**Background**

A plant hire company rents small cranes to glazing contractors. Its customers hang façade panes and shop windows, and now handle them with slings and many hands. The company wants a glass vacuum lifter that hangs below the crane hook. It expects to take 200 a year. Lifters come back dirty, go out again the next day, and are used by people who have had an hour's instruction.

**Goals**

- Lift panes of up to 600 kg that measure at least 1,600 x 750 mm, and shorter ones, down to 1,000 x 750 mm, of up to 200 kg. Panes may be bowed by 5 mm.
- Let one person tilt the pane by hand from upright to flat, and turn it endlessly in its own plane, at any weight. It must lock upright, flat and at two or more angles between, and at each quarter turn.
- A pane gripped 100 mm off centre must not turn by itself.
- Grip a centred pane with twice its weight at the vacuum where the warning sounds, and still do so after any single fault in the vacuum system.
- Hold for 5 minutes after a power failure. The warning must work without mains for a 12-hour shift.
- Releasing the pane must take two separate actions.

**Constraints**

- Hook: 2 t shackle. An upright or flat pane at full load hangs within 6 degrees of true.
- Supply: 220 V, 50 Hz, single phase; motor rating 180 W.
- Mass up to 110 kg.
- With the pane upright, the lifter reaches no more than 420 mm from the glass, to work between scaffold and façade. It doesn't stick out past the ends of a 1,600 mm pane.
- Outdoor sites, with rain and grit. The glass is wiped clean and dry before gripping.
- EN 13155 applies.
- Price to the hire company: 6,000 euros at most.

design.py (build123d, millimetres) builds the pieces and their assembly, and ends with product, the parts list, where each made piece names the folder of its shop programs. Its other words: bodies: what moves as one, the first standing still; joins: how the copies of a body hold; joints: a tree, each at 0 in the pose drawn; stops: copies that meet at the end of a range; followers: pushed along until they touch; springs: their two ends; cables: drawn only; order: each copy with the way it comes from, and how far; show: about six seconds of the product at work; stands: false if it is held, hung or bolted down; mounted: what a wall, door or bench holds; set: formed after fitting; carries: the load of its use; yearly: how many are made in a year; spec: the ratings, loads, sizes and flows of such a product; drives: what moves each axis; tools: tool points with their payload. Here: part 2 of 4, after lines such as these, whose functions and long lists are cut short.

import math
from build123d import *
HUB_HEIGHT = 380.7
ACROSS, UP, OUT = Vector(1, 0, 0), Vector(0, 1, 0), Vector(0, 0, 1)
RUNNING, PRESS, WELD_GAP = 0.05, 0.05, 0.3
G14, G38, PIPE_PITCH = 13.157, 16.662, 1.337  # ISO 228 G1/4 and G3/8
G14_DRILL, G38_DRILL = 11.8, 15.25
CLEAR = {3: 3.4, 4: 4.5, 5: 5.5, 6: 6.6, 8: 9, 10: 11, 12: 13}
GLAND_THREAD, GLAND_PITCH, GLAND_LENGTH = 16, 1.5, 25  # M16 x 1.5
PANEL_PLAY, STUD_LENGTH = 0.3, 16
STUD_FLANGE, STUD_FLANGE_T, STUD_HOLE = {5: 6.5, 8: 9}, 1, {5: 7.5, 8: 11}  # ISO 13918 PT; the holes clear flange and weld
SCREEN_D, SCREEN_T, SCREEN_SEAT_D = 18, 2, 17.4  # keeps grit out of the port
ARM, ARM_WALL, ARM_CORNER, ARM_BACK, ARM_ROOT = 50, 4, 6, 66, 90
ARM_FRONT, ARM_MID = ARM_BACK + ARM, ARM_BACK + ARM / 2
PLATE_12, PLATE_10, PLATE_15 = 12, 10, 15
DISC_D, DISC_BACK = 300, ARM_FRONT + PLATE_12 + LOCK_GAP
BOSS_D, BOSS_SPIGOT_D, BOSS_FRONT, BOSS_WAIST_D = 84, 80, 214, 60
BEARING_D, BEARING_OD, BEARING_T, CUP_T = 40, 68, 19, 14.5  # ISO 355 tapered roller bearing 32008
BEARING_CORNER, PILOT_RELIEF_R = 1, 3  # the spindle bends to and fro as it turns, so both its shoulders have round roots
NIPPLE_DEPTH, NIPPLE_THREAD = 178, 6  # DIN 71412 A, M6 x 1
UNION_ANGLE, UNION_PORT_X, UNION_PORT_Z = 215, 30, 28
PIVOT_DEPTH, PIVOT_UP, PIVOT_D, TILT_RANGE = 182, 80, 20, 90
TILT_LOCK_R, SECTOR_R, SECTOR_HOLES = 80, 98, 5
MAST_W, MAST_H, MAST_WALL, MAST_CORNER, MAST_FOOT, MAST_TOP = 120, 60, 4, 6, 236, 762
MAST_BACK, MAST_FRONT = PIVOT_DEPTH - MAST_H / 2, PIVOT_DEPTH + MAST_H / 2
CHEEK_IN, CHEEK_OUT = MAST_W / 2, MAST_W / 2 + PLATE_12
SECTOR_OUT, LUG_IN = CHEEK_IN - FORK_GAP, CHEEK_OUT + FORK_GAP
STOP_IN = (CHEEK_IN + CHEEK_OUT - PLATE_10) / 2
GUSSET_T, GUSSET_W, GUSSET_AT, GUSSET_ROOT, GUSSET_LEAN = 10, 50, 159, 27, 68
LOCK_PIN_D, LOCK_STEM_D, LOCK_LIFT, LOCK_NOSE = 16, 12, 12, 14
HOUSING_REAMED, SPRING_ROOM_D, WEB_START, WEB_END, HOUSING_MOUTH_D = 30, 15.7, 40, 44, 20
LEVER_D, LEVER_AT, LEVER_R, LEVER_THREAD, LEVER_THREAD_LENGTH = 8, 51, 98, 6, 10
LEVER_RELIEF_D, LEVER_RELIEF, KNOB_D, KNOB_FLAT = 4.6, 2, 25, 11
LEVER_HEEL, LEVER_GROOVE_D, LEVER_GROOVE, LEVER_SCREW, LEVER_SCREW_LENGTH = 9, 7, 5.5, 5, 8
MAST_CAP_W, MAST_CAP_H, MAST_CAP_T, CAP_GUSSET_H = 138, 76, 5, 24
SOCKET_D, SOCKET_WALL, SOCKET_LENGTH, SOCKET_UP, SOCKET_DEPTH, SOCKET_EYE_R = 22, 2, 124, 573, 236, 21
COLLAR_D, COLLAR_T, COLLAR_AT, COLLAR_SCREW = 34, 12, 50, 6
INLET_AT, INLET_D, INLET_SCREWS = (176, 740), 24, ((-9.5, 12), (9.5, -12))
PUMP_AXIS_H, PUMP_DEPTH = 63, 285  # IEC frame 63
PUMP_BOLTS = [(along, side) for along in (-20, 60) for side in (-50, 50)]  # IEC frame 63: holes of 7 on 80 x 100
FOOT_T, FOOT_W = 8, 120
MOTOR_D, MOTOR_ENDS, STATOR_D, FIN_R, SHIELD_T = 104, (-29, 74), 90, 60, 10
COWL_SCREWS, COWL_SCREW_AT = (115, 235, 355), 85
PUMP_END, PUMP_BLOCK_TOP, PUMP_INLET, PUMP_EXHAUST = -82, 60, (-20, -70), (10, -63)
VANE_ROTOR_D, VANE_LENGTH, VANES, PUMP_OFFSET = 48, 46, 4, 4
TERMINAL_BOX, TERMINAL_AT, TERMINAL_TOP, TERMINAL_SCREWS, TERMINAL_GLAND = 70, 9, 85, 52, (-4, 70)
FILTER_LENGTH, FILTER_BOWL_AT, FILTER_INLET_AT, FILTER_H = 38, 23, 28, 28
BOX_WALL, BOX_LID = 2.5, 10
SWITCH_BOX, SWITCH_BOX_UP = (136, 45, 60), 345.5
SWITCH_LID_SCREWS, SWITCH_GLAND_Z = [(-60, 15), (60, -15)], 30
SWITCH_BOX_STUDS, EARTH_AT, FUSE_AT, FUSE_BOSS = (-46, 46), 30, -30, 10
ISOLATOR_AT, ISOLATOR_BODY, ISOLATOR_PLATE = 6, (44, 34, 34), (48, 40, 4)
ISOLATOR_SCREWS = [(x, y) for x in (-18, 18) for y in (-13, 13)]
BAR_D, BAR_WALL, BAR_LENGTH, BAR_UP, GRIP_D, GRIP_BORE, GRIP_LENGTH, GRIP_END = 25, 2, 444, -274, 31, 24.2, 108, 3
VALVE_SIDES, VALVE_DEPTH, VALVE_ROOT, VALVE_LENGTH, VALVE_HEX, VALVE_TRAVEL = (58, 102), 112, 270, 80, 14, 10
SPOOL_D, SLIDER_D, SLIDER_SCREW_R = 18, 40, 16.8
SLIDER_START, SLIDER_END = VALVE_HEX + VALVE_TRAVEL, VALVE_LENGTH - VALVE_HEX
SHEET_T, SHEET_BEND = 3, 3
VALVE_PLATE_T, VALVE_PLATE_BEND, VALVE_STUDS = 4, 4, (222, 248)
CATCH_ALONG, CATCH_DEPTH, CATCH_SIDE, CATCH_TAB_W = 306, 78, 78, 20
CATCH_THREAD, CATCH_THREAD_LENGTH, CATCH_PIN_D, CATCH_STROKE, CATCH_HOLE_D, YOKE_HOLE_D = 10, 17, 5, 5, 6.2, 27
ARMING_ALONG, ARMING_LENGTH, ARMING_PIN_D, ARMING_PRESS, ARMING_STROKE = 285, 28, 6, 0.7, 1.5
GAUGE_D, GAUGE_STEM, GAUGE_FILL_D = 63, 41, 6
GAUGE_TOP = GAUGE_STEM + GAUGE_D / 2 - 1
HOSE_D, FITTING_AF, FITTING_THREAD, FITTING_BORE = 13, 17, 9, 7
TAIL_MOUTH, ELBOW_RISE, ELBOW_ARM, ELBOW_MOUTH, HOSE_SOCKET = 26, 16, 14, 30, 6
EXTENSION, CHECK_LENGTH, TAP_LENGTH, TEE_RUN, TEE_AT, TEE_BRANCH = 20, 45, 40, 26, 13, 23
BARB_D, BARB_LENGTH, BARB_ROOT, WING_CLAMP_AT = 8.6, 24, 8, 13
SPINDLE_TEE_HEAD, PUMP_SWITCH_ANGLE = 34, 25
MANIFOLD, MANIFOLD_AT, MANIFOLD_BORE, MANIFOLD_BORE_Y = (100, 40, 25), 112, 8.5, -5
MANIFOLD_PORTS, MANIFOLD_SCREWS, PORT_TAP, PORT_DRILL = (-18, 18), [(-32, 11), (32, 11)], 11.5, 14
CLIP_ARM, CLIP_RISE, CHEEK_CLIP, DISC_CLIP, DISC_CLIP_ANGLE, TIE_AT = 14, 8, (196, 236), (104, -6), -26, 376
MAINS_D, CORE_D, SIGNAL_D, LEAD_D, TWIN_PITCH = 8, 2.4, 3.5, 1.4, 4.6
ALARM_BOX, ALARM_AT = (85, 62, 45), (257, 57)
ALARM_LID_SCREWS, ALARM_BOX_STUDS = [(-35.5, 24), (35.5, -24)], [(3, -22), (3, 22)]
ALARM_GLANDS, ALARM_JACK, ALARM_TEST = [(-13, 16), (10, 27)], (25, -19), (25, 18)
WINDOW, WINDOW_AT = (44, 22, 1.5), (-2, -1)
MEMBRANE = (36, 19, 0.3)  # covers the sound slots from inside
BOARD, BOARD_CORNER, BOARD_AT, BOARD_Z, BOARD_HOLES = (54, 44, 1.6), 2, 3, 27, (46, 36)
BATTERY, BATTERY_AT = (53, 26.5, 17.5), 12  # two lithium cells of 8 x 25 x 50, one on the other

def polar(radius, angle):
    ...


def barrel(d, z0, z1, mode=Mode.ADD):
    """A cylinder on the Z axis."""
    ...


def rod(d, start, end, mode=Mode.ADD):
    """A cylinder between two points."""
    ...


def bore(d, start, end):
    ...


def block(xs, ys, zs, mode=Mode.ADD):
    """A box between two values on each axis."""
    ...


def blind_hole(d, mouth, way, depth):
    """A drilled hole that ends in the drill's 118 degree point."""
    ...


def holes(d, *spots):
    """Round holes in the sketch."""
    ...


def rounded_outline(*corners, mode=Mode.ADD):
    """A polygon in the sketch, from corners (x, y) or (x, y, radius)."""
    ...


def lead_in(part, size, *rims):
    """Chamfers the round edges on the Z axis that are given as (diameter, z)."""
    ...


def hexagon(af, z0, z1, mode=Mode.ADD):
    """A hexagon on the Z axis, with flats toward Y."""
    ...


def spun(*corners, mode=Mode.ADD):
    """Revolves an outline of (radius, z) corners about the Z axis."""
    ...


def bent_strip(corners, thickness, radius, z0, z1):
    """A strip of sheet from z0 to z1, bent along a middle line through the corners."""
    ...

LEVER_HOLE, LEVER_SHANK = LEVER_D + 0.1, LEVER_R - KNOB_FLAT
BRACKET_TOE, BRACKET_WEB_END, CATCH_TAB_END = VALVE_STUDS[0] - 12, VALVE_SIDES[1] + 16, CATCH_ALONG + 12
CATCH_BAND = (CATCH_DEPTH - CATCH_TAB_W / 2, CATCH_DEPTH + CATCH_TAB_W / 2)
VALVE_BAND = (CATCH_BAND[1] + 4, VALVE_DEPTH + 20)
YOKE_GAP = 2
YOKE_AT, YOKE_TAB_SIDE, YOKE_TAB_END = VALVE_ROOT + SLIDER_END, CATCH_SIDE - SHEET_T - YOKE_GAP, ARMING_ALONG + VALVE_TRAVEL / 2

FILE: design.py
YOKE_HALF, YOKE_LEG, VALVE_HOLE_D = SLIDER_D / 2 + 2, VALVE_SIDES[1] - 10, 13.5


def make_valve_bracket():
    """A foot on the arm, a web that the two valves are clamped to, and a tab for the safety catch and the arming switch."""
    t = VALVE_PLATE_T
    foot, web, tab = ARM / 2 + t / 2, VALVE_ROOT - t / 2, CATCH_SIDE + t / 2
    with BuildPart() as bracket:
        bent_strip([(BRACKET_TOE, foot), (web, foot), (web, VALVE_SIDES[0])], t, VALVE_PLATE_BEND, CATCH_BAND[0], VALVE_BAND[1])
        block((VALVE_ROOT - t, VALVE_ROOT), (VALVE_SIDES[0], BRACKET_WEB_END), VALVE_BAND)
        bent_strip([(web, VALVE_SIDES[0]), (web, tab), (CATCH_TAB_END, tab)], t, VALVE_PLATE_BEND, *CATCH_BAND)
        for side in VALVE_SIDES:
            bore(VALVE_HOLE_D, (web - t, side, VALVE_DEPTH), (web + t, side, VALVE_DEPTH))
        for x in VALVE_STUDS:
            bore(STUD_HOLE[8], (x, foot - t, ARM_MID), (x, foot + t, ARM_MID))
        for x in (ARMING_ALONG, CATCH_ALONG):
            bore(CATCH_THREAD, (x, tab - t, CATCH_DEPTH), (x, tab + t, CATCH_DEPTH))
    return bracket.part


def yoke_screws():
    return [(side + spot.X, VALVE_DEPTH + spot.Y) for side in VALVE_SIDES for spot in (polar(SLIDER_SCREW_R, 0), polar(SLIDER_SCREW_R, 180))]


def yoke_outline():
    """(beside, depth): a plate over both sliders, with a leg behind them."""
    near, far, low, high = VALVE_SIDES[0] - YOKE_HALF, VALVE_SIDES[1] + YOKE_HALF, VALVE_DEPTH - SLIDER_D / 2, VALVE_DEPTH + SLIDER_D / 2
    return [(near, low, 8), (YOKE_LEG, low), (YOKE_LEG, CATCH_BAND[0]), (far, CATCH_BAND[0], 8), (far, high, 8), (near, high, 8)]


def make_valve_yoke():
    """Moves both sliders together; the catch enters one of the two holes in its tab, whose end presses the arming switch while the suction is on."""
    plate, tab = YOKE_AT + SHEET_T / 2, YOKE_TAB_SIDE + SHEET_T / 2
    with BuildPart() as yoke:
        with BuildSketch(Plane.YZ.offset(YOKE_AT)):
            rounded_outline(*yoke_outline())
            holes(YOKE_HOLE_D, *[(side, VALVE_DEPTH) for side in VALVE_SIDES])
            holes(CLEAR[3], *yoke_screws())
        extrude(amount=SHEET_T)
        bent_strip([(plate, YOKE_LEG), (plate, tab), (YOKE_TAB_END, tab)], SHEET_T, SHEET_BEND, *CATCH_BAND)
        for x in (CATCH_ALONG, CATCH_ALONG + VALVE_TRAVEL):
            bore(CATCH_HOLE_D, (x, tab - SHEET_T, CATCH_DEPTH), (x, tab + SHEET_T, CATCH_DEPTH))
    return yoke.part


def manifold_ports():
    """Mouth and inward direction of each G1/4 port: both ends, two toward the hub, one away from it."""
    length, width, _ = MANIFOLD
    return [((-length / 2, MANIFOLD_BORE_Y, 0), (1, 0, 0)), ((length / 2, MANIFOLD_BORE_Y, 0), (-1, 0, 0)),
            *[((x, -width / 2, 0), (0, 1, 0)) for x in MANIFOLD_PORTS], ((0, width / 2, 0), (0, -1, 0))]


def make_manifold():
    with BuildPart() as manifold:
        Box(*MANIFOLD)
        bore(MANIFOLD_BORE, *[mouth for mouth, _ in manifold_ports()[:2]])
        for mouth, way in manifold_ports():
            blind_hole(G14_DRILL, mouth, way, PORT_DRILL)
            bore(G14, mouth, Vector(mouth) + Vector(way) * PORT_TAP)
        blind_hole(FITTING_BORE, *manifold_ports()[-1], MANIFOLD[1] / 2 - MANIFOLD_BORE_Y)
        with Locations(*MANIFOLD_SCREWS):
            Hole(CLEAR[5] / 2)
    return manifold.part


# ---------------------------------------------------------------- Alarm

def make_alarm_board():
    with BuildPart() as board:
        with BuildSketch():
            RectangleRounded(*BOARD[:2], BOARD_CORNER)
            with GridLocations(*BOARD_HOLES, 2, 2):
                Circle(1.6, mode=Mode.SUBTRACT)
        extrude(amount=BOARD[2])
    return board.part


def make_alarm_window():
    with BuildPart() as window:
        with BuildSketch():
            RectangleRounded(*WINDOW[:2], 1.5)
        extrude(amount=WINDOW[2])
    return window.part


# ---------------------------------------------------------------- Bought: vane pump with its motor. Z is the shaft, X up, Y toward the operator.

def make_motor_housing():
    start, end = MOTOR_ENDS
    half = TERMINAL_BOX / 2
    with BuildPart() as housing:
        with BuildSketch(Plane.XY.offset(start)):
            Circle(MOTOR_D / 2)
            with PolarLocations(FIN_R - 6, 13, start_angle=-135, angular_range=195):
                Rectangle(12, 3)
            with Locations(Rot(0, 0, 135) * Pos(FIN_R - 6, 0)):
                Rectangle(12, 3)
            Circle(FIN_R, mode=Mode.INTERSECT)
        extrude(amount=end - start)
        block((-PUMP_AXIS_H, FOOT_T - PUMP_AXIS_H), (-FOOT_W / 2, FOOT_W / 2), (start, end - 5))
        block((-PUMP_AXIS_H, -40), (-26, 26), (start, end - 5))
        with BuildSketch(Plane.XZ.offset(-TERMINAL_TOP)):
            with Locations((0, TERMINAL_AT)):
                RectangleRounded(TERMINAL_BOX, TERMINAL_BOX, 6)
        extrude(amount=TERMINAL_TOP - 36)
        with BuildSketch(Plane.XZ.offset(-TERMINAL_TOP)):
            with Locations((0, TERMINAL_AT)):
                RectangleRounded(TERMINAL_BOX - 6, TERMINAL_BOX - 6, 3)
                with GridLocations(TERMINAL_SCREWS + 4, TERMINAL_SCREWS + 4, 2, 2):
                    Rectangle(14, 14, mode=Mode.SUBTRACT)
        extrude(amount=TERMINAL_TOP - 58, mode=Mode.SUBTRACT)
        for x, z in terminal_screws():
            bore(4, (x, TERMINAL_TOP, z), (x, TERMINAL_TOP - 12, z))
        for x, z in MOTOR_TERMINALS:
            rod(4, (x, 56, z), (x, TERMINAL_GLAND[1] + 3, z))
        bore(GLAND_THREAD, (*TERMINAL_GLAND, TERMINAL_AT - half), (*TERMINAL_GLAND, TERMINAL_AT - half + 9))
        barrel(STATOR_D, start + SHIELD_T, end - SHIELD_T, Mode.SUBTRACT)
        barrel(32, start, end, Mode.SUBTRACT)
        for along, side in PUMP_BOLTS:
            bore(7, (-PUMP_AXIS_H, side, along), (FOOT_T - PUMP_AXIS_H, side, along))
        for angle in COWL_SCREWS:
            with BuildSketch(Plane.XZ.rotated((0, 0, angle))):
                rounded_outline((50, end - 8), (FIN_R - 0.2, end - 8), (FIN_R - 0.2, COWL_SCREW_AT + 5), (54, COWL_SCREW_AT + 5), (54, end), (50, end))
            extrude(amount=4, both=True)
            bore(4, (0, 0, COWL_SCREW_AT), polar(FIN_R, angle) + OUT * COWL_SCREW_AT)
    return housing.part


MOTOR_TERMINALS = [(TERMINAL_GLAND[0] + x, TERMINAL_AT + 8) for x in (-12, 0, 12)]  # live, earth, neutral
STATOR_STACK = (0, 45)


def terminal_screws():
    return [(x * TERMINAL_SCREWS / 2, TERMINAL_AT + z * TERMINAL_SCREWS / 2) for x in (-1, 1) for z in (-1, 1)]


def make_terminal_lid():
    with BuildPart() as lid:
        with BuildSketch(Plane.XZ.offset(-TERMINAL_TOP)):
            with Locations((0, TERMINAL_AT)):
                RectangleRounded(TERMINAL_BOX, TERMINAL_BOX, 6)
        extrude(amount=-7)
        fillet(lid.edges().group_by(Axis.Y)[-1], 2)
        for x, z in terminal_screws():
            bore(CLEAR[4], (x, TERMINAL_TOP, z), (x, TERMINAL_TOP + 7, z))
            bore(10, (x, TERMINAL_TOP + 3, z), (x, TERMINAL_TOP + 7, z))
    return lid.part


def make_capacitor():
    y, z = FIN_R + 17, TERMINAL_AT + TERMINAL_BOX / 2 + 19
    with BuildPart() as capacitor:
        rod(32, (-38, y, z), (40, y, z))
        fillet(capacitor.edges().filter_by(GeomType.CIRCLE), 2)
        rod(34, (12, y, z), (16, y, z))
        rod(34, (-34, y, z), (-31, y, z))
        block((-10, 16), (y - 6, y + 6), (TERMINAL_AT + TERMINAL_BOX / 2, z))
    return capacitor.part


def make_motor_stator():
    """Laminations and winding heads."""
    start, end = STATOR_STACK
    with BuildPart() as stator:
        spun((25, start), (28, start), (28, start - 15, 5), (41, start - 15, 5), (41, start), (STATOR_D / 2, start),
             (STATOR_D / 2, end), (41, end), (41, end + 15, 5), (28, end + 15, 5), (28, end), (25, end))
    return stator.part


def make_pump_rotor():
    """One shaft carries the slotted vane rotor, the motor's cage and the fan."""
    start = PUMP_END + 0.2
    with BuildPart() as rotor:
        barrel(12, start, 112)
        barrel(16, MOTOR_ENDS[0] + SHIELD_T, MOTOR_ENDS[1] - SHIELD_T)
        barrel(49.2, *STATOR_STACK)
        with BuildSketch(Plane.XY.offset(start)):
            Circle(VANE_ROTOR_D / 2)
            with PolarLocations(0, VANES):
                with Locations((13, 10)):
                    Rectangle(24, 3, mode=Mode.SUBTRACT)
        extrude(amount=VANE_LENGTH)
        barrel(96, 82, 84)
        with BuildSketch(Plane.XY.offset(84)):
            Circle(12)
            with PolarLocations(30, 8):
                Rectangle(42, 2)
        extrude(amount=24)
    return rotor.part


def make_pump_vane():
    with BuildPart() as vane:
        block((1, 20), (8.5, 11.5), (PUMP_END + 0.2, PUMP_END + 0.2 + VANE_LENGTH))
    return vane.part


def make_pump_body():
    """The chamber lies off the shaft's axis, so that the cells between the vanes grow and shrink."""
    with BuildPart() as body:
        with BuildSketch(Plane.XY.offset(PUMP_END)):
            Circle(45)
            with PolarLocations(50, 13, start_angle=60, angular_range=260):
                RectangleRounded(16, 5, 2)
        extrude(amount=MOTOR_ENDS[0] - PUMP_END - 12)
        barrel(MOTOR_D, MOTOR_ENDS[0] - 12, MOTOR_ENDS[0])
        with BuildSketch(Plane.YZ.offset(22)):
            rounded_outline((-32, PUMP_END, 3), (26, PUMP_END, 8), (26, -43, 8), (-32, -43, 3))
        extrude(amount=PUMP_BLOCK_TOP - 22)
        bore(VANE_ROTOR_D + 2 * PUMP_OFFSET + 0.4, (-PUMP_OFFSET, 0, PUMP_END), (-PUMP_OFFSET, 0, PUMP_END + VANE_LENGTH + 0.4))
        barrel(13, PUMP_END, MOTOR_ENDS[0], Mode.SUBTRACT)
        for y, z in (PUMP_INLET, PUMP_EXHAUST):
            bore(G14, (PUMP_BLOCK_TOP, y, z), (PUMP_BLOCK_TOP - 11, y, z))
            bore(8, (PUMP_BLOCK_TOP, y, z), (5, y, z))
    return body.part


def make_pump_cover():
    with BuildPart() as cover:
        barrel(88, PUMP_END - 9, PUMP_END)
        fillet(cover.edges().group_by(Axis.Z)[0], 4)
        with BuildSketch(Plane.XY.offset(PUMP_END - 9)):
            with PolarLocations(34, 3, start_angle=70):
                RegularPolygon(4, 6, major_radius=False)
        extrude(amount=-3)
    return cover.part


def make_fan_cowl():
    start, end = MOTOR_ENDS[1] - 4, 137
    with BuildPart() as cowl:
        spun((FIN_R, start), (FIN_R + 2, start), (FIN_R + 2, 114, 40), (47, end, 8), (0, end), (0, end - 2), (46, end - 2, 7), (FIN_R, 113, 39))
        with BuildSketch(Plane.XY.offset(end)):
            with PolarLocations(26, 16):
                SlotOverall(26, 4)
        extrude(amount=-3, mode=Mode.SUBTRACT)
        for angle in COWL_SCREWS:
            bore(CLEAR[4], (0, 0, COWL_SCREW_AT), polar(FIN_R + 2, angle) + OUT * COWL_SCREW_AT)
    return cowl.part


def make_motor_bearing_inner():
    with BuildPart() as ring:
        barrel(18.4, 0, 10)
        barrel(12, 0, 10, Mode.SUBTRACT)
    return ring.part


def make_motor_bearing_outer():
    with BuildPart() as ring:
        barrel(32, 0, 10)
        barrel(18.5, 0, 10, Mode.SUBTRACT)
    return ring.part


def make_silencer():
    with BuildPart() as silencer:
        barrel(G14, -FITTING_THREAD, 0)
        hexagon(FITTING_AF, 0, 11)
        spun((0, 11), (13, 11), (13, 25), (14.5, 26), (14.5, 44), (16, 46), (16, 52, 2), (0, 54))
        barrel(FITTING_BORE, -FITTING_THREAD, 44, Mode.SUBTRACT)
        bore(3, (-16, 0, 41), (16, 0, 41))
    return silencer.part


def make_filter_head():
    """Along Z from its outlet; the bowl hangs toward -X and the inlet faces -Y."""
    half = FILTER_H / 2
    with BuildPart() as head:
        with BuildSketch():
            RectangleRounded(FILTER_H, FILTER_H, 5)
        extrude(amount=FILTER_LENGTH)
        barrel(G14, 0, 10, Mode.SUBTRACT)
        barrel(FITTING_BORE, 0, FILTER_BOWL_AT - 2, Mode.SUBTRACT)
        bore(5, (0, 0, FILTER_BOWL_AT - 3), (-half, 0, FILTER_BOWL_AT - 3))
        bore(G14, (0, -half, FILTER_INLET_AT), (0, 10 - half, FILTER_INLET_AT))
        bore(4, (0, -6, FILTER_INLET_AT + 1), (-half, -6, FILTER_INLET_AT + 1))
    return head.part


def make_filter_bowl():
    with BuildPart() as bowl:
        spun((11, 0), (13, 0), (13, 46, 5), (0, 46), (0, 44), (11, 44, 3))
    return bowl.part


def make_filter_element():
    with BuildPart() as element:
        spun((3, 0), (6, 0), (6, 32), (0, 32), (0, 29), (3, 29))
    return element.part


# ---------------------------------------------------------------- Bought: hub parts

def make_bearing_cone():
    """The inner ring with its rollers; z = 0 is its large face."""
    with BuildPart() as cone:
        spun((BEARING_D / 2, 0, BEARING_CORNER), (27, 0), (27, 2), (32.2, 4.5), (28.4, BEARING_T - 1), (24, BEARING_T - 1), (24, BEARING_T),
             (BEARING_D / 2, BEARING_T))
    return cone.part


def make_bearing_cup():
    with BuildPart() as cup:
        spun((32.24, BEARING_T - CUP_T), (BEARING_OD / 2, BEARING_T - CUP_T), (BEARING_OD / 2, BEARING_T), (28.16, BEARING_T))
    return cup.part


def make_grease_nipple():
    with BuildPart() as nipple:
        barrel(NIPPLE_THREAD, -5.5, 0)
        hexagon(7, 0, 3)
        spun((0, 3), (2.3, 3), (2.3, 6), (3.25, 7.5, 1), (2, 10), (0, 10))
    return nipple.part


def make_union_rotor():
    with BuildPart() as rotor:
        barrel(G38, -10, 0)
        hexagon(22, 0, 6)
        barrel(14, 6, 22)
        barrel(22, 12, 16)
        barrel(9, -10, 22, Mode.SUBTRACT)
    return rotor.part


def make_union_body():
    with BuildPart() as body:
        barrel(48, 7, 30)
        fillet(body.edges().group_by(Axis.Z)[-1], 3)
        block((4, UNION_PORT_X), (-10, 10), (UNION_PORT_Z - 10, UNION_PORT_Z + 10))
        barrel(18, 30, 36)
        hexagon(10, 36, 39)
        barrel(14.05, 7, UNION_PORT_Z + 4, Mode.SUBTRACT)
        barrel(22.05, 11.98, 16.02, Mode.SUBTRACT)
        bore(FITTING_BORE, (0, 0, UNION_PORT_Z), (UNION_PORT_X, 0, UNION_PORT_Z))
        bore(G14, (UNION_PORT_X - 11, 0, UNION_PORT_Z), (UNION_PORT_X, 0, UNION_PORT_Z))
    return body.part


# ---------------------------------------------------------------- Bought: fittings. The male thread points to -Z from its shoulder.

def hose_nut(start, way):
    """The union nut that grips a hose 8 x 13."""
    start, way = Vector(start), Vector(way)
    rod(16.5, start, start + way * 16)
    bore(HOSE_D + 0.2, start + way * (16 - HOSE_SOCKET), start + way * 16)


def elbow_block(thread=G14, af=FITTING_AF):
    barrel(thread, -FITTING_THREAD, 0)
    hexagon(af, 0, 5)
    barrel(15, 5, ELBOW_RISE)
    with Locations((0, 0, ELBOW_RISE)):
        Sphere(8)


def elbow_passage(*ends):
    barrel(FITTING_BORE, -FITTING_THREAD, ELBOW_RISE + FITTING_BORE / 2, Mode.SUBTRACT)
    for end in ends:
        bore(FITTING_BORE - 0.5, (0, 0, ELBOW_RISE), (end, 0, ELBOW_RISE))


def make_hose_tail():
    with BuildPart() as tail:
        barrel(G14, -FITTING_THREAD, 0)
        hexagon(FITTING_AF, 0, 6)
        barrel(12, 6, TAIL_MOUTH - 16)
        hose_nut((0, 0, TAIL_MOUTH - 16), (0, 0, 1))
        barrel(FITTING_BORE, -FITTING_THREAD, TAIL_MOUTH, Mode.SUBTRACT)
    return tail.part


def make_hose_elbow():
    with BuildPart() as elbow:
        elbow_block()
        rod(13, (0, 0, ELBOW_RISE), (ELBOW_ARM, 0, ELBOW_RISE))
        hose_nut((ELBOW_ARM, 0, ELBOW_RISE), (1, 0, 0))
        elbow_passage(ELBOW_MOUTH)
    return elbow.part


def clamped_barb(root):
    """A barb along the plane's Z, and the worm drive band that grips the hose on it, with its wing toward X: one shape."""
    band, worm = root.offset(WING_CLAMP_AT), HOSE_D / 2 + 3
    rod(BARB_D, root.origin, root.offset(BARB_LENGTH).origin)
    rod(HOSE_D + 1.4, band.offset(-4.5).origin, band.offset(4.5).origin)
    rod(7, band.from_local_coords((-6, worm, 0)), band.from_local_coords((7, worm, 0)))
    with BuildSketch(Plane(band.from_local_coords((0, worm, 0)), band.x_dir, band.y_dir), mode=Mode.PRIVATE) as wing:
        rounded_outline((6, -3.5), (17, -8, 3), (17, 8, 3), (6, 3.5))
    extrude(wing.sketch, amount=1.5, both=True)


def make_barb_tail():
    with BuildPart() as tail:
        barrel(G14, -FITTING_THREAD, 0)
        hexagon(FITTING_AF, 0, BARB_ROOT)
        clamped_barb(Plane((0, 0, BARB_ROOT), (0, 1, 0), (0, 0, 1)))
        barrel(FITTING_BORE - 0.5, -FITTING_THREAD, BARB_ROOT + BARB_LENGTH, Mode.SUBTRACT)
    return tail.part


def make_barb_elbow():
    with BuildPart() as elbow:
        elbow_block()
        rod(13, (0, 0, ELBOW_RISE), (ELBOW_ARM, 0, ELBOW_RISE))
        clamped_barb(Plane((ELBOW_ARM, 0, ELBOW_RISE), (0, -1, 0), (1, 0, 0)))
        elbow_passage(ELBOW_ARM + BARB_LENGTH)
    return elbow.part


def make_male_elbow():
    with BuildPart() as elbow:
        elbow_block()
        rod(14, (0, 0, ELBOW_RISE), (ELBOW_ARM, 0, ELBOW_RISE))
        rod(G14, (ELBOW_ARM, 0, ELBOW_RISE), (ELBOW_ARM + FITTING_THREAD, 0, ELBOW_RISE))
        elbow_passage(ELBOW_ARM + FITTING_THREAD)
    return elbow.part


def make_street_elbow():
    with BuildPart() as elbow:
        elbow_block()
        rod(17, (0, 0, ELBOW_RISE), (ELBOW_ARM, 0, ELBOW_RISE))
        bore(G14, (ELBOW_ARM - 10, 0, ELBOW_RISE), (ELBOW_ARM, 0, ELBOW_RISE))
        elbow_passage(ELBOW_ARM)
    return elbow.part


def make_spindle_tee():
    """A hose to each circuit, and a G1/4 port in its head."""
    with BuildPart() as tee:
        elbow_block(G38, 22)
        barrel(18, ELBOW_RISE, SPINDLE_TEE_HEAD)
        rod(13, (-ELBOW_ARM, 0, ELBOW_RISE), (ELBOW_ARM, 0, ELBOW_RISE))
        for way in (1, -1):
            hose_nut((way * ELBOW_ARM, 0, ELBOW_RISE), (way, 0, 0))
        elbow_passage(ELBOW_MOUTH, -ELBOW_MOUTH)
        barrel(FITTING_BORE, ELBOW_RISE, SPINDLE_TEE_HEAD, Mode.SUBTRACT)
        barrel(G14, SPINDLE_TEE_HEAD - 10, SPINDLE_TEE_HEAD, Mode.SUBTRACT)
    return tee.part


def make_gauge_tee():
    with BuildPart() as tee:
        barrel(G14, -FITTING_THREAD - VALVE_PLATE_T, 0)
        hexagon(19, 0, 4)
        barrel(18, 4, TEE_RUN)
        rod(17, (0, 0, TEE_AT), (TEE_BRANCH, 0, TEE_AT))
        barrel(FITTING_BORE, -FITTING_THREAD - VALVE_PLATE_T, TEE_RUN, Mode.SUBTRACT)
        barrel(G14, TEE_RUN - 10, TEE_RUN, Mode.SUBTRACT)
        bore(5.5, (0, 0, TEE_AT), (TEE_BRANCH, 0, TEE_AT))
        bore(G14, (TEE_BRANCH - 10, 0, TEE_AT), (TEE_BRANCH, 0, TEE_AT))
    return tee.part


def make_extension():
    with BuildPart() as extension:
        barrel(G14, -FITTING_THREAD, 0)
        hexagon(FITTING_AF, 0, EXTENSION)
        barrel(FITTING_BORE, -FITTING_THREAD, EXTENSION, Mode.SUBTRACT)
        barrel(G14, EXTENSION - 11, EXTENSION, Mode.SUBTRACT)
    return extension.part


def make_gauge_union():
    """Its nut turns on the nipple and draws the gauge on, so that the gauge itself is not turned."""
    with BuildPart() as union:
        barrel(G14, -FITTING_THREAD, 0)
        hexagon(FITTING_AF, 0, 4)
        barrel(11, 4, 6)
        hexagon(FITTING_AF, 6, EXTENSION)
        barrel(FITTING_BORE, -FITTING_THREAD, EXTENSION, Mode.SUBTRACT)
        barrel(G14, EXTENSION - 11, EXTENSION, Mode.SUBTRACT)
    return union.part


def make_drain_plug():
    with BuildPart() as plug:
        barrel(G14, -FITTING_THREAD, 0)
        hexagon(FITTING_AF, 0, 6)
    return plug.part


def make_pad_screen():
    with BuildPart() as screen:
        barrel(SCREEN_D, -SCREEN_T, 0)
    return screen.part


def female_ends(length):
    for end, way in ((0, 1), (length, -1)):
        barrel(G14, end, end + way * 10.5, Mode.SUBTRACT)


def make_check_valve():
    """Lets air out of the reserve toward the pump only; its poppet and strainer are inside."""
    with BuildPart() as valve:
        hexagon(19, 0, 14)
        barrel(18, 14, CHECK_LENGTH - 14)
        hexagon(19, CHECK_LENGTH - 14, CHECK_LENGTH)
        barrel(FITTING_BORE, 0, CHECK_LENGTH, Mode.SUBTRACT)
        female_ends(CHECK_LENGTH)
    return valve.part


def make_tap_body():
    """A mini ball valve; its stem stands toward +Y."""
    with BuildPart() as body:
        hexagon(20, 0, TAP_LENGTH)
        barrel(FITTING_BORE, 0, TAP_LENGTH, Mode.SUBTRACT)
        female_ends(TAP_LENGTH)
        with Locations((0, 0, TAP_LENGTH / 2)):
            Sphere(7.02, mode=Mode.SUBTRACT)
        bore(5.04, (0, 0, TAP_LENGTH / 2), (0, 10, TAP_LENGTH / 2))
    return body.part


def make_tap_ball():
    middle = TAP_LENGTH / 2
    with BuildPart() as ball:
        with Locations((0, 0, middle)):
            Sphere(7)
        rod(5, (0, 0, middle), (0, 12, middle))
        barrel(FITTING_BORE, 0, TAP_LENGTH, Mode.SUBTRACT)
        rod(12, (0, 10.5, middle), (0, 18, middle))
        with BuildSketch(Plane.XZ.offset(-14)):
            with Locations((0, middle)):
                SlotOverall(24, 6, rotation=90)
        extrude(amount=-8)
    return ball.part


SPOOL_PORTS = (VALVE_HEX + 28, VALVE_HEX + 38)  # cross holes to the pads and to the reserve


def make_valve_spool():
    """Z runs from the pads' port to the reserve's; a wall parts the two bores."""
    pads, reserve = SPOOL_PORTS
    with BuildPart() as spool:
        hexagon(22, 0, VALVE_HEX)
        barrel(SPOOL_D - RUNNING, VALVE_HEX, SLIDER_END)
        hexagon(22, SLIDER_END, VALVE_LENGTH)
        barrel(8, 0, pads + 3, Mode.SUBTRACT)
        barrel(8, reserve - 3, VALVE_LENGTH, Mode.SUBTRACT)
        female_ends(VALVE_LENGTH)
        for z in SPOOL_PORTS:
            bore(5, (-SPOOL_D, 0, z), (SPOOL_D, 0, z))
    return spool.part


def make_valve_slider():
    """Slid in, its long groove joins both ports. Slid out, it shuts the reserve and its short groove vents the pads."""
    pads, reserve = SPOOL_PORTS
    with BuildPart() as slider:
        barrel(SLIDER_D, SLIDER_START, SLIDER_END)
        lead_in(slider, 1, (SLIDER_D, SLIDER_START))
        for z in (SLIDER_END - 16, SLIDER_END - 9):
            spun((SLIDER_D / 2 - 1, z), (SLIDER_D / 2, z), (SLIDER_D / 2, z + 1.5), (SLIDER_D / 2 - 1, z + 1.5), mode=Mode.SUBTRACT)
        barrel(SPOOL_D, SLIDER_START, SLIDER_END, Mode.SUBTRACT)
        barrel(SPOOL_D + 6, reserve - 2.5, reserve + VALVE_TRAVEL + 2, Mode.SUBTRACT)
        barrel(SPOOL_D + 6, pads - 2.5, pads + 2.5, Mode.SUBTRACT)
        bore(4, (0, 0, pads), (0, -SLIDER_D, pads))
        for x in (SLIDER_SCREW_R, -SLIDER_SCREW_R):
            bore(3, (x, 0, SLIDER_END), (x, 0, SLIDER_END - 9))
    return slider.part


def make_catch_body():
    """An indexing plunger M10 x 1, with its spring inside; z = 0 is the end of its thread."""
    with BuildPart() as body:
        barrel(CATCH_THREAD, 0, CATCH_THREAD_LENGTH)
        hexagon(12, CATCH_THREAD_LENGTH, 22)
        barrel(CATCH_PIN_D + 0.05, 0, 22, Mode.SUBTRACT)
        barrel(7.5, 8, 10 + CATCH_STROKE, Mode.SUBTRACT)
    return body.part


def make_catch_pin():
    with BuildPart() as pin:
        barrel(CATCH_PIN_D, -CATCH_STROKE, 22)
        barrel(7.4, 8, 10)
        spun((0, 22), (6, 22), (6, 35), (10.5, 38, 1.5), (10.5, 44, 3), (0, 45))
    return pin.part


def make_arming_switch():
    """A plunger switch M10 x 1, with its spring and contact inside; z = 0 is the end of its thread."""
    with BuildPart() as body:
        barrel(CATCH_THREAD, 0, CATCH_THREAD_LENGTH)
        hexagon(10, CATCH_THREAD_LENGTH, 22)
        barrel(7, 22, ARMING_LENGTH)
        barrel(ARMING_PIN_D + 0.05, 0, 8, Mode.SUBTRACT)
        barrel(7.5, 8, 10 + ARMING_STROKE, Mode.SUBTRACT)
    return body.part


def make_arming_plunger():
    dome = ARMING_PIN_D / 2 - YOKE_GAP - ARMING_PRESS
    with BuildPart() as plunger:
        with Locations((0, 0, dome)):
            Sphere(ARMING_PIN_D / 2)
        barrel(ARMING_PIN_D, dome, 8)
        barrel(7.4, 8, 10)
    return plunger.part


def make_gauge_case():
    """Bottom entry G1/4; the dial faces +X."""
    with BuildPart() as case:
        rod(GAUGE_D - 2, (-8, 0, GAUGE_STEM), (16, 0, GAUGE_STEM))
        rod(GAUGE_D + 1, (14, 0, GAUGE_STEM), (20, 0, GAUGE_STEM))
        fillet(case.edges().group_by(Axis.X)[-1], 2)
        barrel(G14, -FITTING_THREAD, 0)
        block((-7, 7), (-7, 7), (0, 12))
        bore(GAUGE_D - 7, (12, 0, GAUGE_STEM), (20, 0, GAUGE_STEM))
        barrel(3, -FITTING_THREAD, 12, Mode.SUBTRACT)
        barrel(GAUGE_FILL_D, GAUGE_TOP - 5, GAUGE_TOP, Mode.SUBTRACT)
    return case.part


def make_gauge_plug():
    """Closes the case's filling hole."""
    with BuildPart() as plug:
        spun((0, GAUGE_TOP), (5, GAUGE_TOP), (5, GAUGE_TOP + 3, 1.5), (0, GAUGE_TOP + 3))
        barrel(GAUGE_FILL_D + 0.2, GAUGE_TOP - 4, GAUGE_TOP)
    return plug.part


def make_gauge_dial():
    with BuildPart() as dial:
        barrel(GAUGE_D - 7, 0, 1)
        with BuildSketch(Plane.XY.offset(1)):
            with PolarLocations(23, 11, start_angle=-45, angular_range=297):
                Rectangle(6, 1)
        extrude(amount=-0.4, mode=Mode.SUBTRACT)
        barrel(2, 0, 1, Mode.SUBTRACT)
    return dial.part


def make_gauge_needle():
    with BuildPart() as needle:
        with BuildSketch(Plane.XY.offset(2)):
            rounded_outline((-9, -2), (23, -0.5), (23, 0.5), (-9, 2))
        extrude(amount=0.6)
        barrel(6, 1, 3)
        barrel(2, 0, 1)
    return needle.part


def make_gauge_glass():
    with BuildPart() as glass:
        barrel(GAUGE_D - 7, 5.5, 7)
    return glass.part


VACUUM_SWITCH_LENGTH = 42


def make_vacuum_switch():
    with BuildPart() as switch:
        barrel(G14, -FITTING_THREAD, 0)
        hexagon(19, 0, 10)
        barrel(21, 10, 34)
        barrel(10, 34, VACUUM_SWITCH_LENGTH)
        barrel(3, -FITTING_THREAD, 6, Mode.SUBTRACT)
    return switch.part


def make_hose_clip():
    with BuildPart() as clip:
        block((-6, CLIP_ARM), (-6, 6), (0, 1.4))
        rod(2 * CLIP_RISE - 0.2, (CLIP_ARM, -6, CLIP_RISE), (CLIP_ARM, 6, CLIP_RISE))
        bore(HOSE_D + 0.2, (CLIP_ARM, -6, CLIP_RISE), (CLIP_ARM, 6, CLIP_RISE))
        barrel(CLEAR[5], 0, 2, Mode.SUBTRACT)
    return clip.part


def make_grommet(hole, passage, wall):
    r, inside = hole / 2, passage / 2
    with BuildPart() as grommet:
        spun((inside, -wall - 1.5), (r + 1, -wall - 1.5), (r + 1, -wall), (r, -wall), (r, 0), (r + 3, 0), (r + 3, 3, 1.5), (inside, 3))
    return grommet.part


TIED_HOSE = (-32, ARM_BACK - 12)  # up and depth of the hose under the cable tie

def make_cable_tie():
    """Round the right long arm and its hose; x is up and y the depth."""
    half, (up, depth) = ARM / 2, TIED_HOSE
    with BuildPart() as tie:
        with BuildSketch():
            loop = [(half, ARM_BACK, ARM_CORNER), (half, ARM_FRONT, ARM_CORNER), (-half, ARM_FRONT, ARM_CORNER), (-half, ARM_BACK + 8, 4),
                    (up - 14, depth - 2, 7), (up, depth - 11, 7), (up + 16, ARM_BACK, 4)]
            rounded_outline(*loop)
            offset(amount=1.2)
            rounded_outline(*loop, mode=Mode.SUBTRACT)
        extrude(amount=4.5)
    return tie.part


def make_pump_tie():
    """Round a hose at -X and a mains cable at +X, which touch at the origin."""
    with BuildPart() as tie:
        for band, mode in ((1.2, Mode.ADD), (0, Mode.SUBTRACT)):
            with BuildSketch():
                for x, d in ((-HOSE_D / 2, HOSE_D), (MAINS_D / 2, MAINS_D)):
                    with Locations((x, 0)):
                        Circle(d / 2 + band)
                Rectangle(HOSE_D / 2, MAINS_D + 2 * band)
            extrude(amount=3.5, both=True, mode=mode)
        block((MAINS_D, MAINS_D + 6), (-3, 3), (-4.5, 4.5))
    return tie.part


# ---------------------------------------------------------------- Bought: electrics

def enclosure(size, lid_screws):
    """A stock box, open toward +Z, with a post for each lid screw."""
    length, width, height = size
    with BuildSketch(mode=Mode.PRIVATE) as outside:
        RectangleRounded(length, width, 6)
    with BuildSketch(Plane.XY.offset(BOX_WALL), mode=Mode.PRIVATE) as room:
        RectangleRounded(length - 2 * BOX_WALL, width - 2 * BOX_WALL, 6 - BOX_WALL)
        with Locations(*[(x + math.copysign(3, x), y + math.copysign(3, y)) for x, y in lid_screws]):
            RectangleRounded(14, 14, 4, mode=Mode.SUBTRACT)
    extrude(outside.sketch, amount=height)
    extrude(room.sketch, amount=height, mode=Mode.SUBTRACT)
    for x, y in lid_screws:
        bore(2.3, (x, y, height), (x, y, height - 14))


def stud_holes(spots):
    """Through a box's floor, counterbored from outside for the studs' flanges."""
    for x, y in spots:
        bore(CLEAR[5], (x, y, 0), (x, y, BOX_WALL))
        bore(STUD_HOLE[5], (x, y, 0), (x, y, STUD_FLANGE_T + 0.3))


def lid_shell(part, size, lid_screws):
    """A stock lid; z = 0 lies on the box's rim."""
    length, width, _ = size
    with BuildSketch(mode=Mode.PRIVATE) as outside:
        RectangleRounded(length, width, 6)
    with BuildSketch(mode=Mode.PRIVATE) as room:
        RectangleRounded(length - 2 * BOX_WALL, width - 2 * BOX_WALL, 6 - BOX_WALL)
        with Locations(*[(x + math.copysign(3, x), y + math.copysign(3, y)) for x, y in lid_screws]):
            RectangleRounded(14, 14, 4, mode=Mode.SUBTRACT)
    extrude(outside.sketch, amount=BOX_LID)
    fillet(part.edges().group_by(Axis.Z)[-1], 2)
    extrude(room.sketch, amount=BOX_LID - BOX_WALL, mode=Mode.SUBTRACT)
    for x, y in lid_screws:
        bore(3.2, (x, y, 0), (x, y, BOX_LID))
        bore(6.2, (x, y, LID_SCREW_SEAT), (x, y, BOX_LID))


LID_SCREW_SEAT = 7


def make_switch_box():
    length = SWITCH_BOX[0]
    with BuildPart() as box:
        enclosure(SWITCH_BOX, SWITCH_LID_SCREWS)
        bore(GLAND_THREAD + PANEL_PLAY, (-length / 2, 0, SWITCH_GLAND_Z), (length / 2, 0, SWITCH_GLAND_Z))
        stud_holes([(x, 0) for x in (*SWITCH_BOX_STUDS, EARTH_AT)])
        rod(7, (FUSE_AT, 0, BOX_WALL), (FUSE_AT, 0, FUSE_BOSS))
        bore(2.3, (FUSE_AT, 0, BOX_WALL), (FUSE_AT, 0, FUSE_BOSS))
    return box.part


def make_switch_lid():
    with BuildPart() as lid:
        lid_shell(lid, SWITCH_BOX, SWITCH_LID_SCREWS)
        with Locations((ISOLATOR_AT, 0, BOX_LID)):
            Hole(5)
            with Locations(*ISOLATOR_SCREWS):
                Hole(1.6)
    return lid.part


def make_isolator():
    """Four screws draw it against the inside of the lid, whose face is z = 0."""
    length, width, depth = ISOLATOR_BODY
    with BuildPart() as isolator:
        block((-length / 2, length / 2), (-width / 2, width / 2), (-BOX_WALL - depth, -BOX_WALL))
        barrel(6.05, -14, 0, Mode.SUBTRACT)
        for x, y in ISOLATOR_SCREWS:
            bore(2.3, (x, y, 0), (x, y, -15))
    return isolator.part


def make_isolator_shaft():
    with BuildPart() as shaft:
        barrel(6, -14, ISOLATOR_PLATE[2] + 0.5)
        block((-2, 2), (-2, 2), (0, 12))
    return shaft.part


def make_isolator_plate():
    with BuildPart() as plate:
        with BuildSketch():
            RectangleRounded(*ISOLATOR_PLATE[:2], 3)
            holes(6.2, (0, 0))
            holes(3.2, *ISOLATOR_SCREWS)
        extrude(amount=ISOLATOR_PLATE[2])
    return plate.part


def make_isolator_knob():
    with BuildPart() as knob:
        barrel(32, ISOLATOR_PLATE[2] + 0.5, 14)
        fillet(knob.edges().group_by(Axis.Z)[-1], 3)
        with BuildSketch(Plane.XY.offset(12)):
            SlotOverall(28, 7, rotation=90)
        extrude(amount=8)
        block((-1.96, 1.96), (-1.96, 1.96), (0, 12.5), Mode.SUBTRACT)
    return knob.part


FUSE_BASE, FUSE_AXIS, FUSE_HALF = 3, 8.5, 14


def make_fuse_holder():
    """Two spring clips for a cartridge 5 x 20, which lies along Y."""
    with BuildPart() as holder:
        block((-6, 6), (-FUSE_HALF, FUSE_HALF), (0, FUSE_BASE))
        for side in (1, -1):
            block((-3.2, 3.2), (side * 5.5, side * 11), (FUSE_BASE, FUSE_AXIS + 1.6))
        bore(5, (0, -10, FUSE_AXIS), (0, 10, FUSE_AXIS))
        block((-2.2, 2.2), (-10, 10), (FUSE_AXIS, FUSE_AXIS + 2), Mode.SUBTRACT)
        barrel(3.2, 0, FUSE_BASE, Mode.SUBTRACT)
    return holder.part


def make_fuse():
    with BuildPart() as fuse:
        rod(5, (0, -10, FUSE_AXIS), (0, 10, FUSE_AXIS))
    return fuse.part


EARTH_CRIMP = (0, 7.5, 8)


def make_earth_lug():
    with BuildPart() as lug:
        barrel(10, 0, 1)
        block((-2, 2), (0, 9.5), (0, 1))
        rod(3.6, (0, EARTH_CRIMP[1], 1), EARTH_CRIMP)
        barrel(5.3, 0, 1, Mode.SUBTRACT)
    return lug.part


INLET_BACK = 20


def make_mains_inlet():
    """Its terminals lie inside its shell, which grips the cable's sheath."""
    with BuildPart() as inlet:
        with BuildSketch():
            RectangleRounded(26, 31, 3.5)
            holes(CLEAR[3], *INLET_SCREWS)
        extrude(amount=2.5)
        barrel(INLET_D - 0.3, -INLET_BACK, 4)
        barrel(19, -12, 4, Mode.SUBTRACT)
        for angle in (90, 210, 330):
            rod(2.5, polar(5, angle) + (0, 0, -12), polar(5, angle))
    return inlet.part


def make_twin_gland():
    return make_gland(*[(SIGNAL_D, side * TWIN_PITCH / 2) for side in (1, -1)])


def make_gland(*ways):
    """Each way through its insert is (diameter, x)."""
    with BuildPart() as gland:
        barrel(GLAND_THREAD, -8, 0)
        hexagon(19, 0, 3.5)
        spun((0, 3.5), (7.6, 3.5), (7.6, 5.5), (10.6, 5.5), (10.6, 19.5, 4), (7.6, GLAND_LENGTH), (0, GLAND_LENGTH))
        for d, x in ways:
            bore(d, (x, 0, -8), (x, 0, GLAND_LENGTH))
    return gland.part


def board_posts():
    return [(BOARD_AT + x * BOARD_HOLES[0] / 2, y * BOARD_HOLES[1] / 2) for x in (-1, 1) for y in (-1, 1)]


def make_alarm_box():
    """A stock box with posts for a board, and glued-in clips for the battery pack."""
    length, width, _ = ALARM_BOX
    half, top = BATTERY[1] / 2, BOX_WALL + BATTERY[2]
    with BuildPart() as box:
        enclosure(ALARM_BOX, ALARM_LID_SCREWS)
        for x, y in board_posts():
            rod(6.5, (x, y, BOX_WALL), (x, y, BOARD_Z))
            bore(2.3, (x, y, BOARD_Z), (x, y, BOARD_Z - 11))
        with BuildSketch(Plane.YZ.offset(BATTERY_AT + 2)):
            for side in (1, -1):
                rounded_outline((side * half, BOX_WALL), (side * (half + 1.4), BOX_WALL), (side * (half + 1.4), top + 2.5),
                                (side * half, top + 2.5), (side * (half - 0.6), top + 0.5), (side * (half - 0.6), top), (side * half, top))
        extrude(amount=6, both=True)
        for side in (1, -1):
            end = BATTERY_AT + side * BATTERY[0] / 2
            block((end, end + side * 1.5), (-10, 10), (BOX_WALL, BOX_WALL + 4))
        stud_holes(ALARM_BOX_STUDS)
        for spot in ALARM_GLANDS:
            bore(GLAND_THREAD + PANEL_PLAY, (-length / 2, *spot), (-length / 2 + BOX_WALL, *spot))
        with BuildSketch(Plane.YZ.offset(length / 2)):  # sound slots beside the buzzer
            with Locations((0, BOARD_Z + 8)), GridLocations(5.5, 0, 6, 1):
                SlotOverall(15, 3, rotation=90)
        extrude(amount=-BOX_WALL, mode=Mode.SUBTRACT)
    return box.part


def make_sound_membrane():
    """Lets the buzzer's sound out and keeps rain from coming in; z = 0 is its glued side."""
    with BuildPart() as membrane:
        with BuildSketch():
            RectangleRounded(*MEMBRANE[:2], 2)
        extrude(amount=MEMBRANE[2])
    return membrane.part


def make_alarm_lid():
    with BuildPart() as lid:
        lid_shell(lid, ALARM_BOX, ALARM_LID_SCREWS)
        with BuildSketch(Plane.XY.offset(BOX_LID)):
            with Locations(WINDOW_AT):
                RectangleRounded(WINDOW[0] + 0.4, WINDOW[1] + 0.4, 1.5)
        extrude(amount=-1, mode=Mode.SUBTRACT)
        with BuildSketch(Plane.XY.offset(BOX_LID)):
            with Locations(WINDOW_AT):
                RectangleRounded(WINDOW[0] - 6, WINDOW[1] - 6, 1.5)
            with Locations(ALARM_JACK, ALARM_TEST):
                Circle(4 + PANEL_PLAY / 2)
        extrude(amount=-BOX_WALL, mode=Mode.SUBTRACT)
    return lid.part


def make_battery():
    with BuildPart() as battery:
        with BuildSketch(Plane.YZ):
            with Locations((0, BATTERY[2] / 2)):
                RectangleRounded(*BATTERY[1:], 0.5)
        extrude(amount=BATTERY[0] / 2, both=True)
    return battery.part


def make_test_button():
    with BuildPart() as button:
        barrel(7, -13, -6)
        barrel(8, -6, 0)
        barrel(10, 0, 1.5)
        barrel(5, 1.5, 3)
    return button.part


def make_charge_socket():
    with BuildPart() as socket:
        barrel(6.5, -13, -8)
        barrel(8, -8, 0)
        barrel(10, 0, 2)
        barrel(5.7, -7, 2, Mode.SUBTRACT)
        barrel(2, -7, 0.5)
    return socket.part


# ---------------------------------------------------------------- Bought: knobs, grips and fasteners

def make_ball_knob():
    """DIN 319; z = 0 is its flat."""
    with BuildPart() as knob:
        with Locations((0, 0, KNOB_FLAT)):
            Sphere(KNOB_D / 2)
        split(bisect_by=Plane.XY, keep=Keep.TOP)
        barrel(LEVER_THREAD, 0, LEVER_THREAD_LENGTH + 2, Mode.SUBTRACT)
    return knob.part


def make_star_knob():
    """DIN 6336, with a stud M8 x 60."""
    with BuildPart() as knob:
        with BuildSketch(Plane.XY.offset(20)) as star:
            Circle(25)
            with PolarLocations(28, 7):
                Circle(8, mode=Mode.SUBTRACT)
            fillet(star.vertices(), 2.5)
        extrude(amount=14)
        barrel(20, 0, 20)
        barrel(8, -60, 0)
    return knob.part


def make_grip():
    with BuildPart() as grip:
        spun((GRIP_BORE / 2, 0), (GRIP_D / 2, 0), (GRIP_D / 2, 6), (GRIP_D / 2 - 1, 9), (GRIP_D / 2 - 0.5, GRIP_LENGTH - 10), (GRIP_D / 2, GRIP_LENGTH - 8),
             (GRIP_D / 2, GRIP_LENGTH, 2), (0, GRIP_LENGTH), (0, GRIP_LENGTH - GRIP_END), (GRIP_BORE / 2, GRIP_LENGTH - GRIP_END))
    return grip.part


def make_o_ring():
    with BuildPart() as ring:
        Torus(8, 1)
    return ring.part


def shank(d, length):
    spun((0, 0), (0, -length), (d / 2 - 0.6 * min(1, d / 5), -length), (d / 2, 0.6 * min(1, d / 5) - length), (d / 2, 0))


def bevelled_hexagon(af, height):
    bevel = 0.062 * af
    hexagon(af, 0, height)
    spun((0, 0), (af / 2, 0), (0.585 * af, bevel), (0.585 * af, height - bevel), (af / 2, height), (0, height), mode=Mode.INTERSECT)


HEXAGON_AF = {5: 8, 6: 10, 8: 13, 12: 18}


def make_hex_bolt(d, length):
    """ISO 4017."""
    with BuildPart() as bolt:
        bevelled_hexagon(HEXAGON_AF[d], {6: 4, 8: 5.3, 12: 7.5}[d])
        shank(d, length)
    return bolt.part


def make_lock_nut(d):
    """ISO 7040."""
    af, height = HEXAGON_AF[d], {5: 4.7, 6: 5.2, 8: 6.8, 12: 10.8}[d]
    with BuildPart() as nut:
        bevelled_hexagon(af, height)
        spun((0, height), (0.47 * af, height), (0.4 * af, height + 0.3 * d), (0, height + 0.3 * d))
        barrel(d, 0, 2 * d, Mode.SUBTRACT)
    return nut.part


def make_thin_nut(d, af, height):
    with BuildPart() as nut:
        hexagon(af, 0, height)
        barrel(d, 0, height, Mode.SUBTRACT)
    return nut.part


def make_cap_screw(d, length):
    """ISO 4762."""
    head, key = {3: (5.5, 2.5), 5: (8.5, 4), 10: (16, 8)}[d]
    with BuildPart() as screw:
        spun((0, 0), (head / 2, 0), (head / 2, 0.9 * d), (head / 2 - 0.09 * d, d), (0, d))
        shank(d, length)
        hexagon(key, 0.45 * d, d, Mode.SUBTRACT)
    return screw.part


def make_countersunk_screw():
    """ISO 10642 M12 x 30."""
    with BuildPart() as screw:
        shank(12, 30)
        spun((0, 0), (13.44, 0), (6, -7.44), (0, -7.44))
        hexagon(8, -5.3, 0, Mode.SUBTRACT)
    return screw.part


def make_button_screw():
    """ISO 7380 M6 x 16."""
    with BuildPart() as screw:
        spun((0, 0), (5.25, 0), (5.25, 0.5), (4.4, 2.1, 2), (2.4, 3.3), (0, 3.3))
        shank(6, 16)
        hexagon(4, 1.3, 3.3, Mode.SUBTRACT)
    return screw.part


def make_pan_screw(d, length):
    """ISO 7045, or a tapping screw."""
    head, height = {2.9: (5.5, 2.4), 3: (5.6, 2.4), 4: (8, 3.1), 5: (9.5, 3.7)}[d]
    with BuildPart() as screw:
        spun((0, 0), (head / 2, 0), (head / 2, 0.5 * height), (0.3 * head, height), (0, height))
        shank(d, length)
        for long, short in ((0.25, 0.06), (0.06, 0.25)):
            block((-long * head, long * head), (-short * head, short * head), (0.45 * height, height), Mode.SUBTRACT)
    return screw.part


def make_set_screw(d, length):
    """ISO 4026."""
    with BuildPart() as screw:
        shank(d, length)
        hexagon(d / 2, -0.6 * d, 0, Mode.SUBTRACT)
    return screw.part


def make_weld_stud(d):
    with BuildPart() as stud:
        shank(d, STUD_LENGTH)
        barrel(STUD_FLANGE[d], -STUD_FLANGE_T, 0)
    return stud.part


def make_washer(bore_d, outside, thickness):
    with BuildPart() as washer:
        barrel(outside, 0, thickness)
        barrel(bore_d, 0, thickness, Mode.SUBTRACT)
    return washer.part


# ---------------------------------------------------------------- Where each copy goes, in the order of assembly

HANGING = Pos(0, 0, HUB_HEIGHT) * Rot(90, 0, 0)  # from (across, up, depth) to the product's frame
# Pipe threads are sealed, and screws without a lock nut or lock washer are locked, with anaerobic compound; pins and bushes are greased.
PLACES, BODIES, JOINS = {}, {"mast": []}, []
BELOW, PLUS_X, MINUS_X, PLUS_Y, MINUS_Y = (0, 0, -1), (1, 0, 0), (-1, 0, 0), (0, 1, 0), (0, -1, 0)


def at(origin, z=OUT, x=None):
    return Plane(Vector(origin), x_dir=x, z_dir=z).location


def side_plate(right_face):
    return at((right_face, 0, 0), -ACROSS, OUT)


def spot(place, point=(0, 0, 0)):
    return (place * Pos(Vector(point))).position


def heading(place, way=(0, 0, 1)):
    return spot(place, way) - place.position


def point(local):
    return [round(v, 3) for v in spot(HANGING, local)]


def direction(local):
    return [round(v, 5) for v in heading(HANGING, Vector(local).normalized())]


def place_of(copy):
    piece, _, number = copy.rpartition("-")
    return PLACES[piece][int(number) - 1]


class Group:
    """Copies that are put together on one bench. A way is given in the copy's own axes."""

    def __init__(self, name, body):
        self.name, self.body, self.steps = name, body, []

    def copy(self, piece, place, body=None):
        PLACES.setdefault(piece, []).append(place)
        name = f"{piece}-{len(PLACES[piece])}"
        BODIES.setdefault(body or self.body, []).append(name)
        return name

    def step(self, copies, way, travel, **words):
        self.steps.append({"put": copies, "from": direction(way), "travel": travel, **words} if self.steps else {"put": copies})

    def put(self, piece, place, way=(0, 0, 1), travel=40, body=None, weld=(), press=(), snap=(), glue=(), **words):
        name = self.copy(piece, place, body)
        self.step([name], heading(place, way), travel, **words)
        for kind, others in (("weld", weld), ("press", press), ("snap", snap), ("glue", glue)):
            JOINS.extend([name, other, kind] for other in others)
        return name

    def put_along(self, piece, place, *moves, body=None):
        """The moves lead from its place outward."""
        name = self.copy(piece, place, body)
        self.steps.append({"put": [name], "path": [[round(v, 3) for v in heading(HANGING, move)] for move in moves]})
        return name

    def unit(self, place, parts, way=(0, 0, 1), travel=40):
        """The parts of one bought unit, each as (piece, body) or (piece, body, place in the unit)."""
        names = [self.copy(piece, place * inner[0] if inner else place, body) for piece, body, *inner in parts]
        self.step(names, heading(place, way), travel)
        return names

    def take(self, group, way, travel, **words):
        self.steps.append({"group": group.name, "steps": group.steps})
        self.step(["@" + group.name], way, travel, **words)


def elbow_outlet(elbow):
    """Where a fitting sits on an elbow's second leg."""
    return elbow * at((ELBOW_ARM, 0, ELBOW_RISE), PLUS_X, (0, 0, 1))


def fit_pin(group, place, body, housing):
    """Bush, spring and pin go in from the inner side."""
    group.put("Lock bush", place * Pos(0, 0, WEB_START), BELOW, 70, press=[housing])
    group.put("Lock spring", place * Pos(0, 0, LOCK_NOSE), BELOW, 70)
    return group.put("Lock pin", place, BELOW, 75, body)


def fit_lever(group, place, body):
    """The lever passes through cap and pin, and a set screw holds it."""
    lever = place * at((0, 0, LEVER_AT), PLUS_X)
    group.put("Lock cap", place, body=body)
    group.put("Lock lever", lever, travel=30, body=body)
    group.put("Set screw M5x8", place * Pos(0, 0, LEVER_AT + LEVER_GROOVE_D / 2 + LEVER_SCREW_LENGTH), travel=20, body=body)
    group.put("Ball knob", lever * Pos(0, 0, LEVER_SHANK), travel=20, body=body)


def weld_stud(group, d, foot, way, onto):
    group.put(f"Weld stud M{d}", at(foot, -Vector(way)), BELOW, 25, weld=[onto])


def fit_in_wall(group, piece, nut, place, opening):
    """A panel part goes in from outside; its nut comes in by the box's opening."""
    name = group.put(piece, place, travel=20)
    seat = place * Pos(0, 0, -BOX_WALL) * Rot(180, 0, 0)
    group.put_along(nut, seat, heading(seat) * (7 if nut == "Gland nut" else 14), opening * 70)
    return name


def fix_on_stud(group, place):
    group.put("Sealing washer M5", place, travel=90)
    group.put("Lock nut M5", place * Pos(0, 0, 1), travel=90)


def nut_on_washer(group, place, travel):
    group.put("Washer M8", place, travel=travel)
    group.put("Lock nut M8", place * Pos(0, 0, 1.6), travel=travel)


# Mast weldment: MIG fillets, plated afterwards
mast = Group("mast", "mast")
UPRIGHT = at((0, 0, PIVOT_DEPTH), UP, ACROSS)
tube = mast.put("Mast tube", UPRIGHT)
cap = mast.put("Mast cap", UPRIGHT * Pos(0, 0, MAST_TOP), weld=[tube])
for side in (1, -1):
    mast.put("Cap gusset", at((side * MAST_W / 2, MAST_TOP, MAST_FRONT - 12 - side * MAST_CAP_T / 2), OUT * side, ACROSS * side), PLUS_X, weld=[tube, cap])
hook = mast.put("Hook plate", side_plate(PLATE_15 / 2), PLUS_Y, 260, weld=[tube, cap])
left_cheek = mast.put("Left cheek", side_plate(-CHEEK_IN), weld=[tube])
right_cheek = mast.put("Right cheek", side_plate(CHEEK_OUT), BELOW, weld=[tube])
TILT_LOCK = at((-CHEEK_OUT, PIVOT_UP + TILT_LOCK_R, PIVOT_DEPTH), -ACROSS, -UP)
tilt_housing = mast.put("Lock housing", TILT_LOCK, weld=[left_cheek])
mast.put("Bar socket", at((-SOCKET_LENGTH / 2, SOCKET_UP, SOCKET_DEPTH), ACROSS), travel=140, weld=[hook])
COLLAR = at((COLLAR_AT, SOCKET_UP, SOCKET_DEPTH), ACROSS, UP)
mast.put("Socket collar", COLLAR)
mast.put("Set screw M6x16", COLLAR * at((SOCKET_D / 2 + 16, 0, COLLAR_T / 2), PLUS_X))
for cheek, side in ((left_cheek, -1), (right_cheek, 1)):
    for face, way in ((CHEEK_IN, 1), (CHEEK_OUT, -1)):
        mast.put("Tilt bush", at((side * face, PIVOT_UP, PIVOT_DEPTH), ACROSS * side * way), BELOW, 30, press=[cheek])
tilt_pin = fit_pin(mast, TILT_LOCK, "tilt plunger", tilt_housing)

# Carrier weldment, with the cups of the hub's bearings and the rotation lock
carrier = Group("carrier", "carrier")
disc = carrier.put("Carrier disc", Pos(0, 0, DISC_BACK))
boss = carrier.put("Hub boss", Location(), weld=[disc])
carrier.put("Low hook lug", side_plate(PLATE_15 / 2), PLUS_X, 100, weld=[disc, boss])
for side in (-1, 1):
    sector = carrier.put("Tilt sector", side_plate(side * SECTOR_OUT + (side < 0) * PLATE_10), PLUS_X, 100, weld=[disc])
    root, lean = polar(BOSS_D / 2, 90 - side * (90 - GUSSET_ROOT)), polar(1, 90 - side * (90 - GUSSET_LEAN))
    carrier.put("Hub gusset", at(root + OUT * (GUSSET_AT + (side < 0) * GUSSET_W), lean.cross(OUT) * side, lean), weld=[boss, sector])
carrier.put("Tilt stop", side_plate(STOP_IN + PLATE_10), PLUS_X, 100, weld=[disc])
for side in (-1, 1):
    carrier.put("Pivot lug", side_plate(side * LUG_IN + (side > 0) * PLATE_10), PLUS_X, 150, weld=[disc])
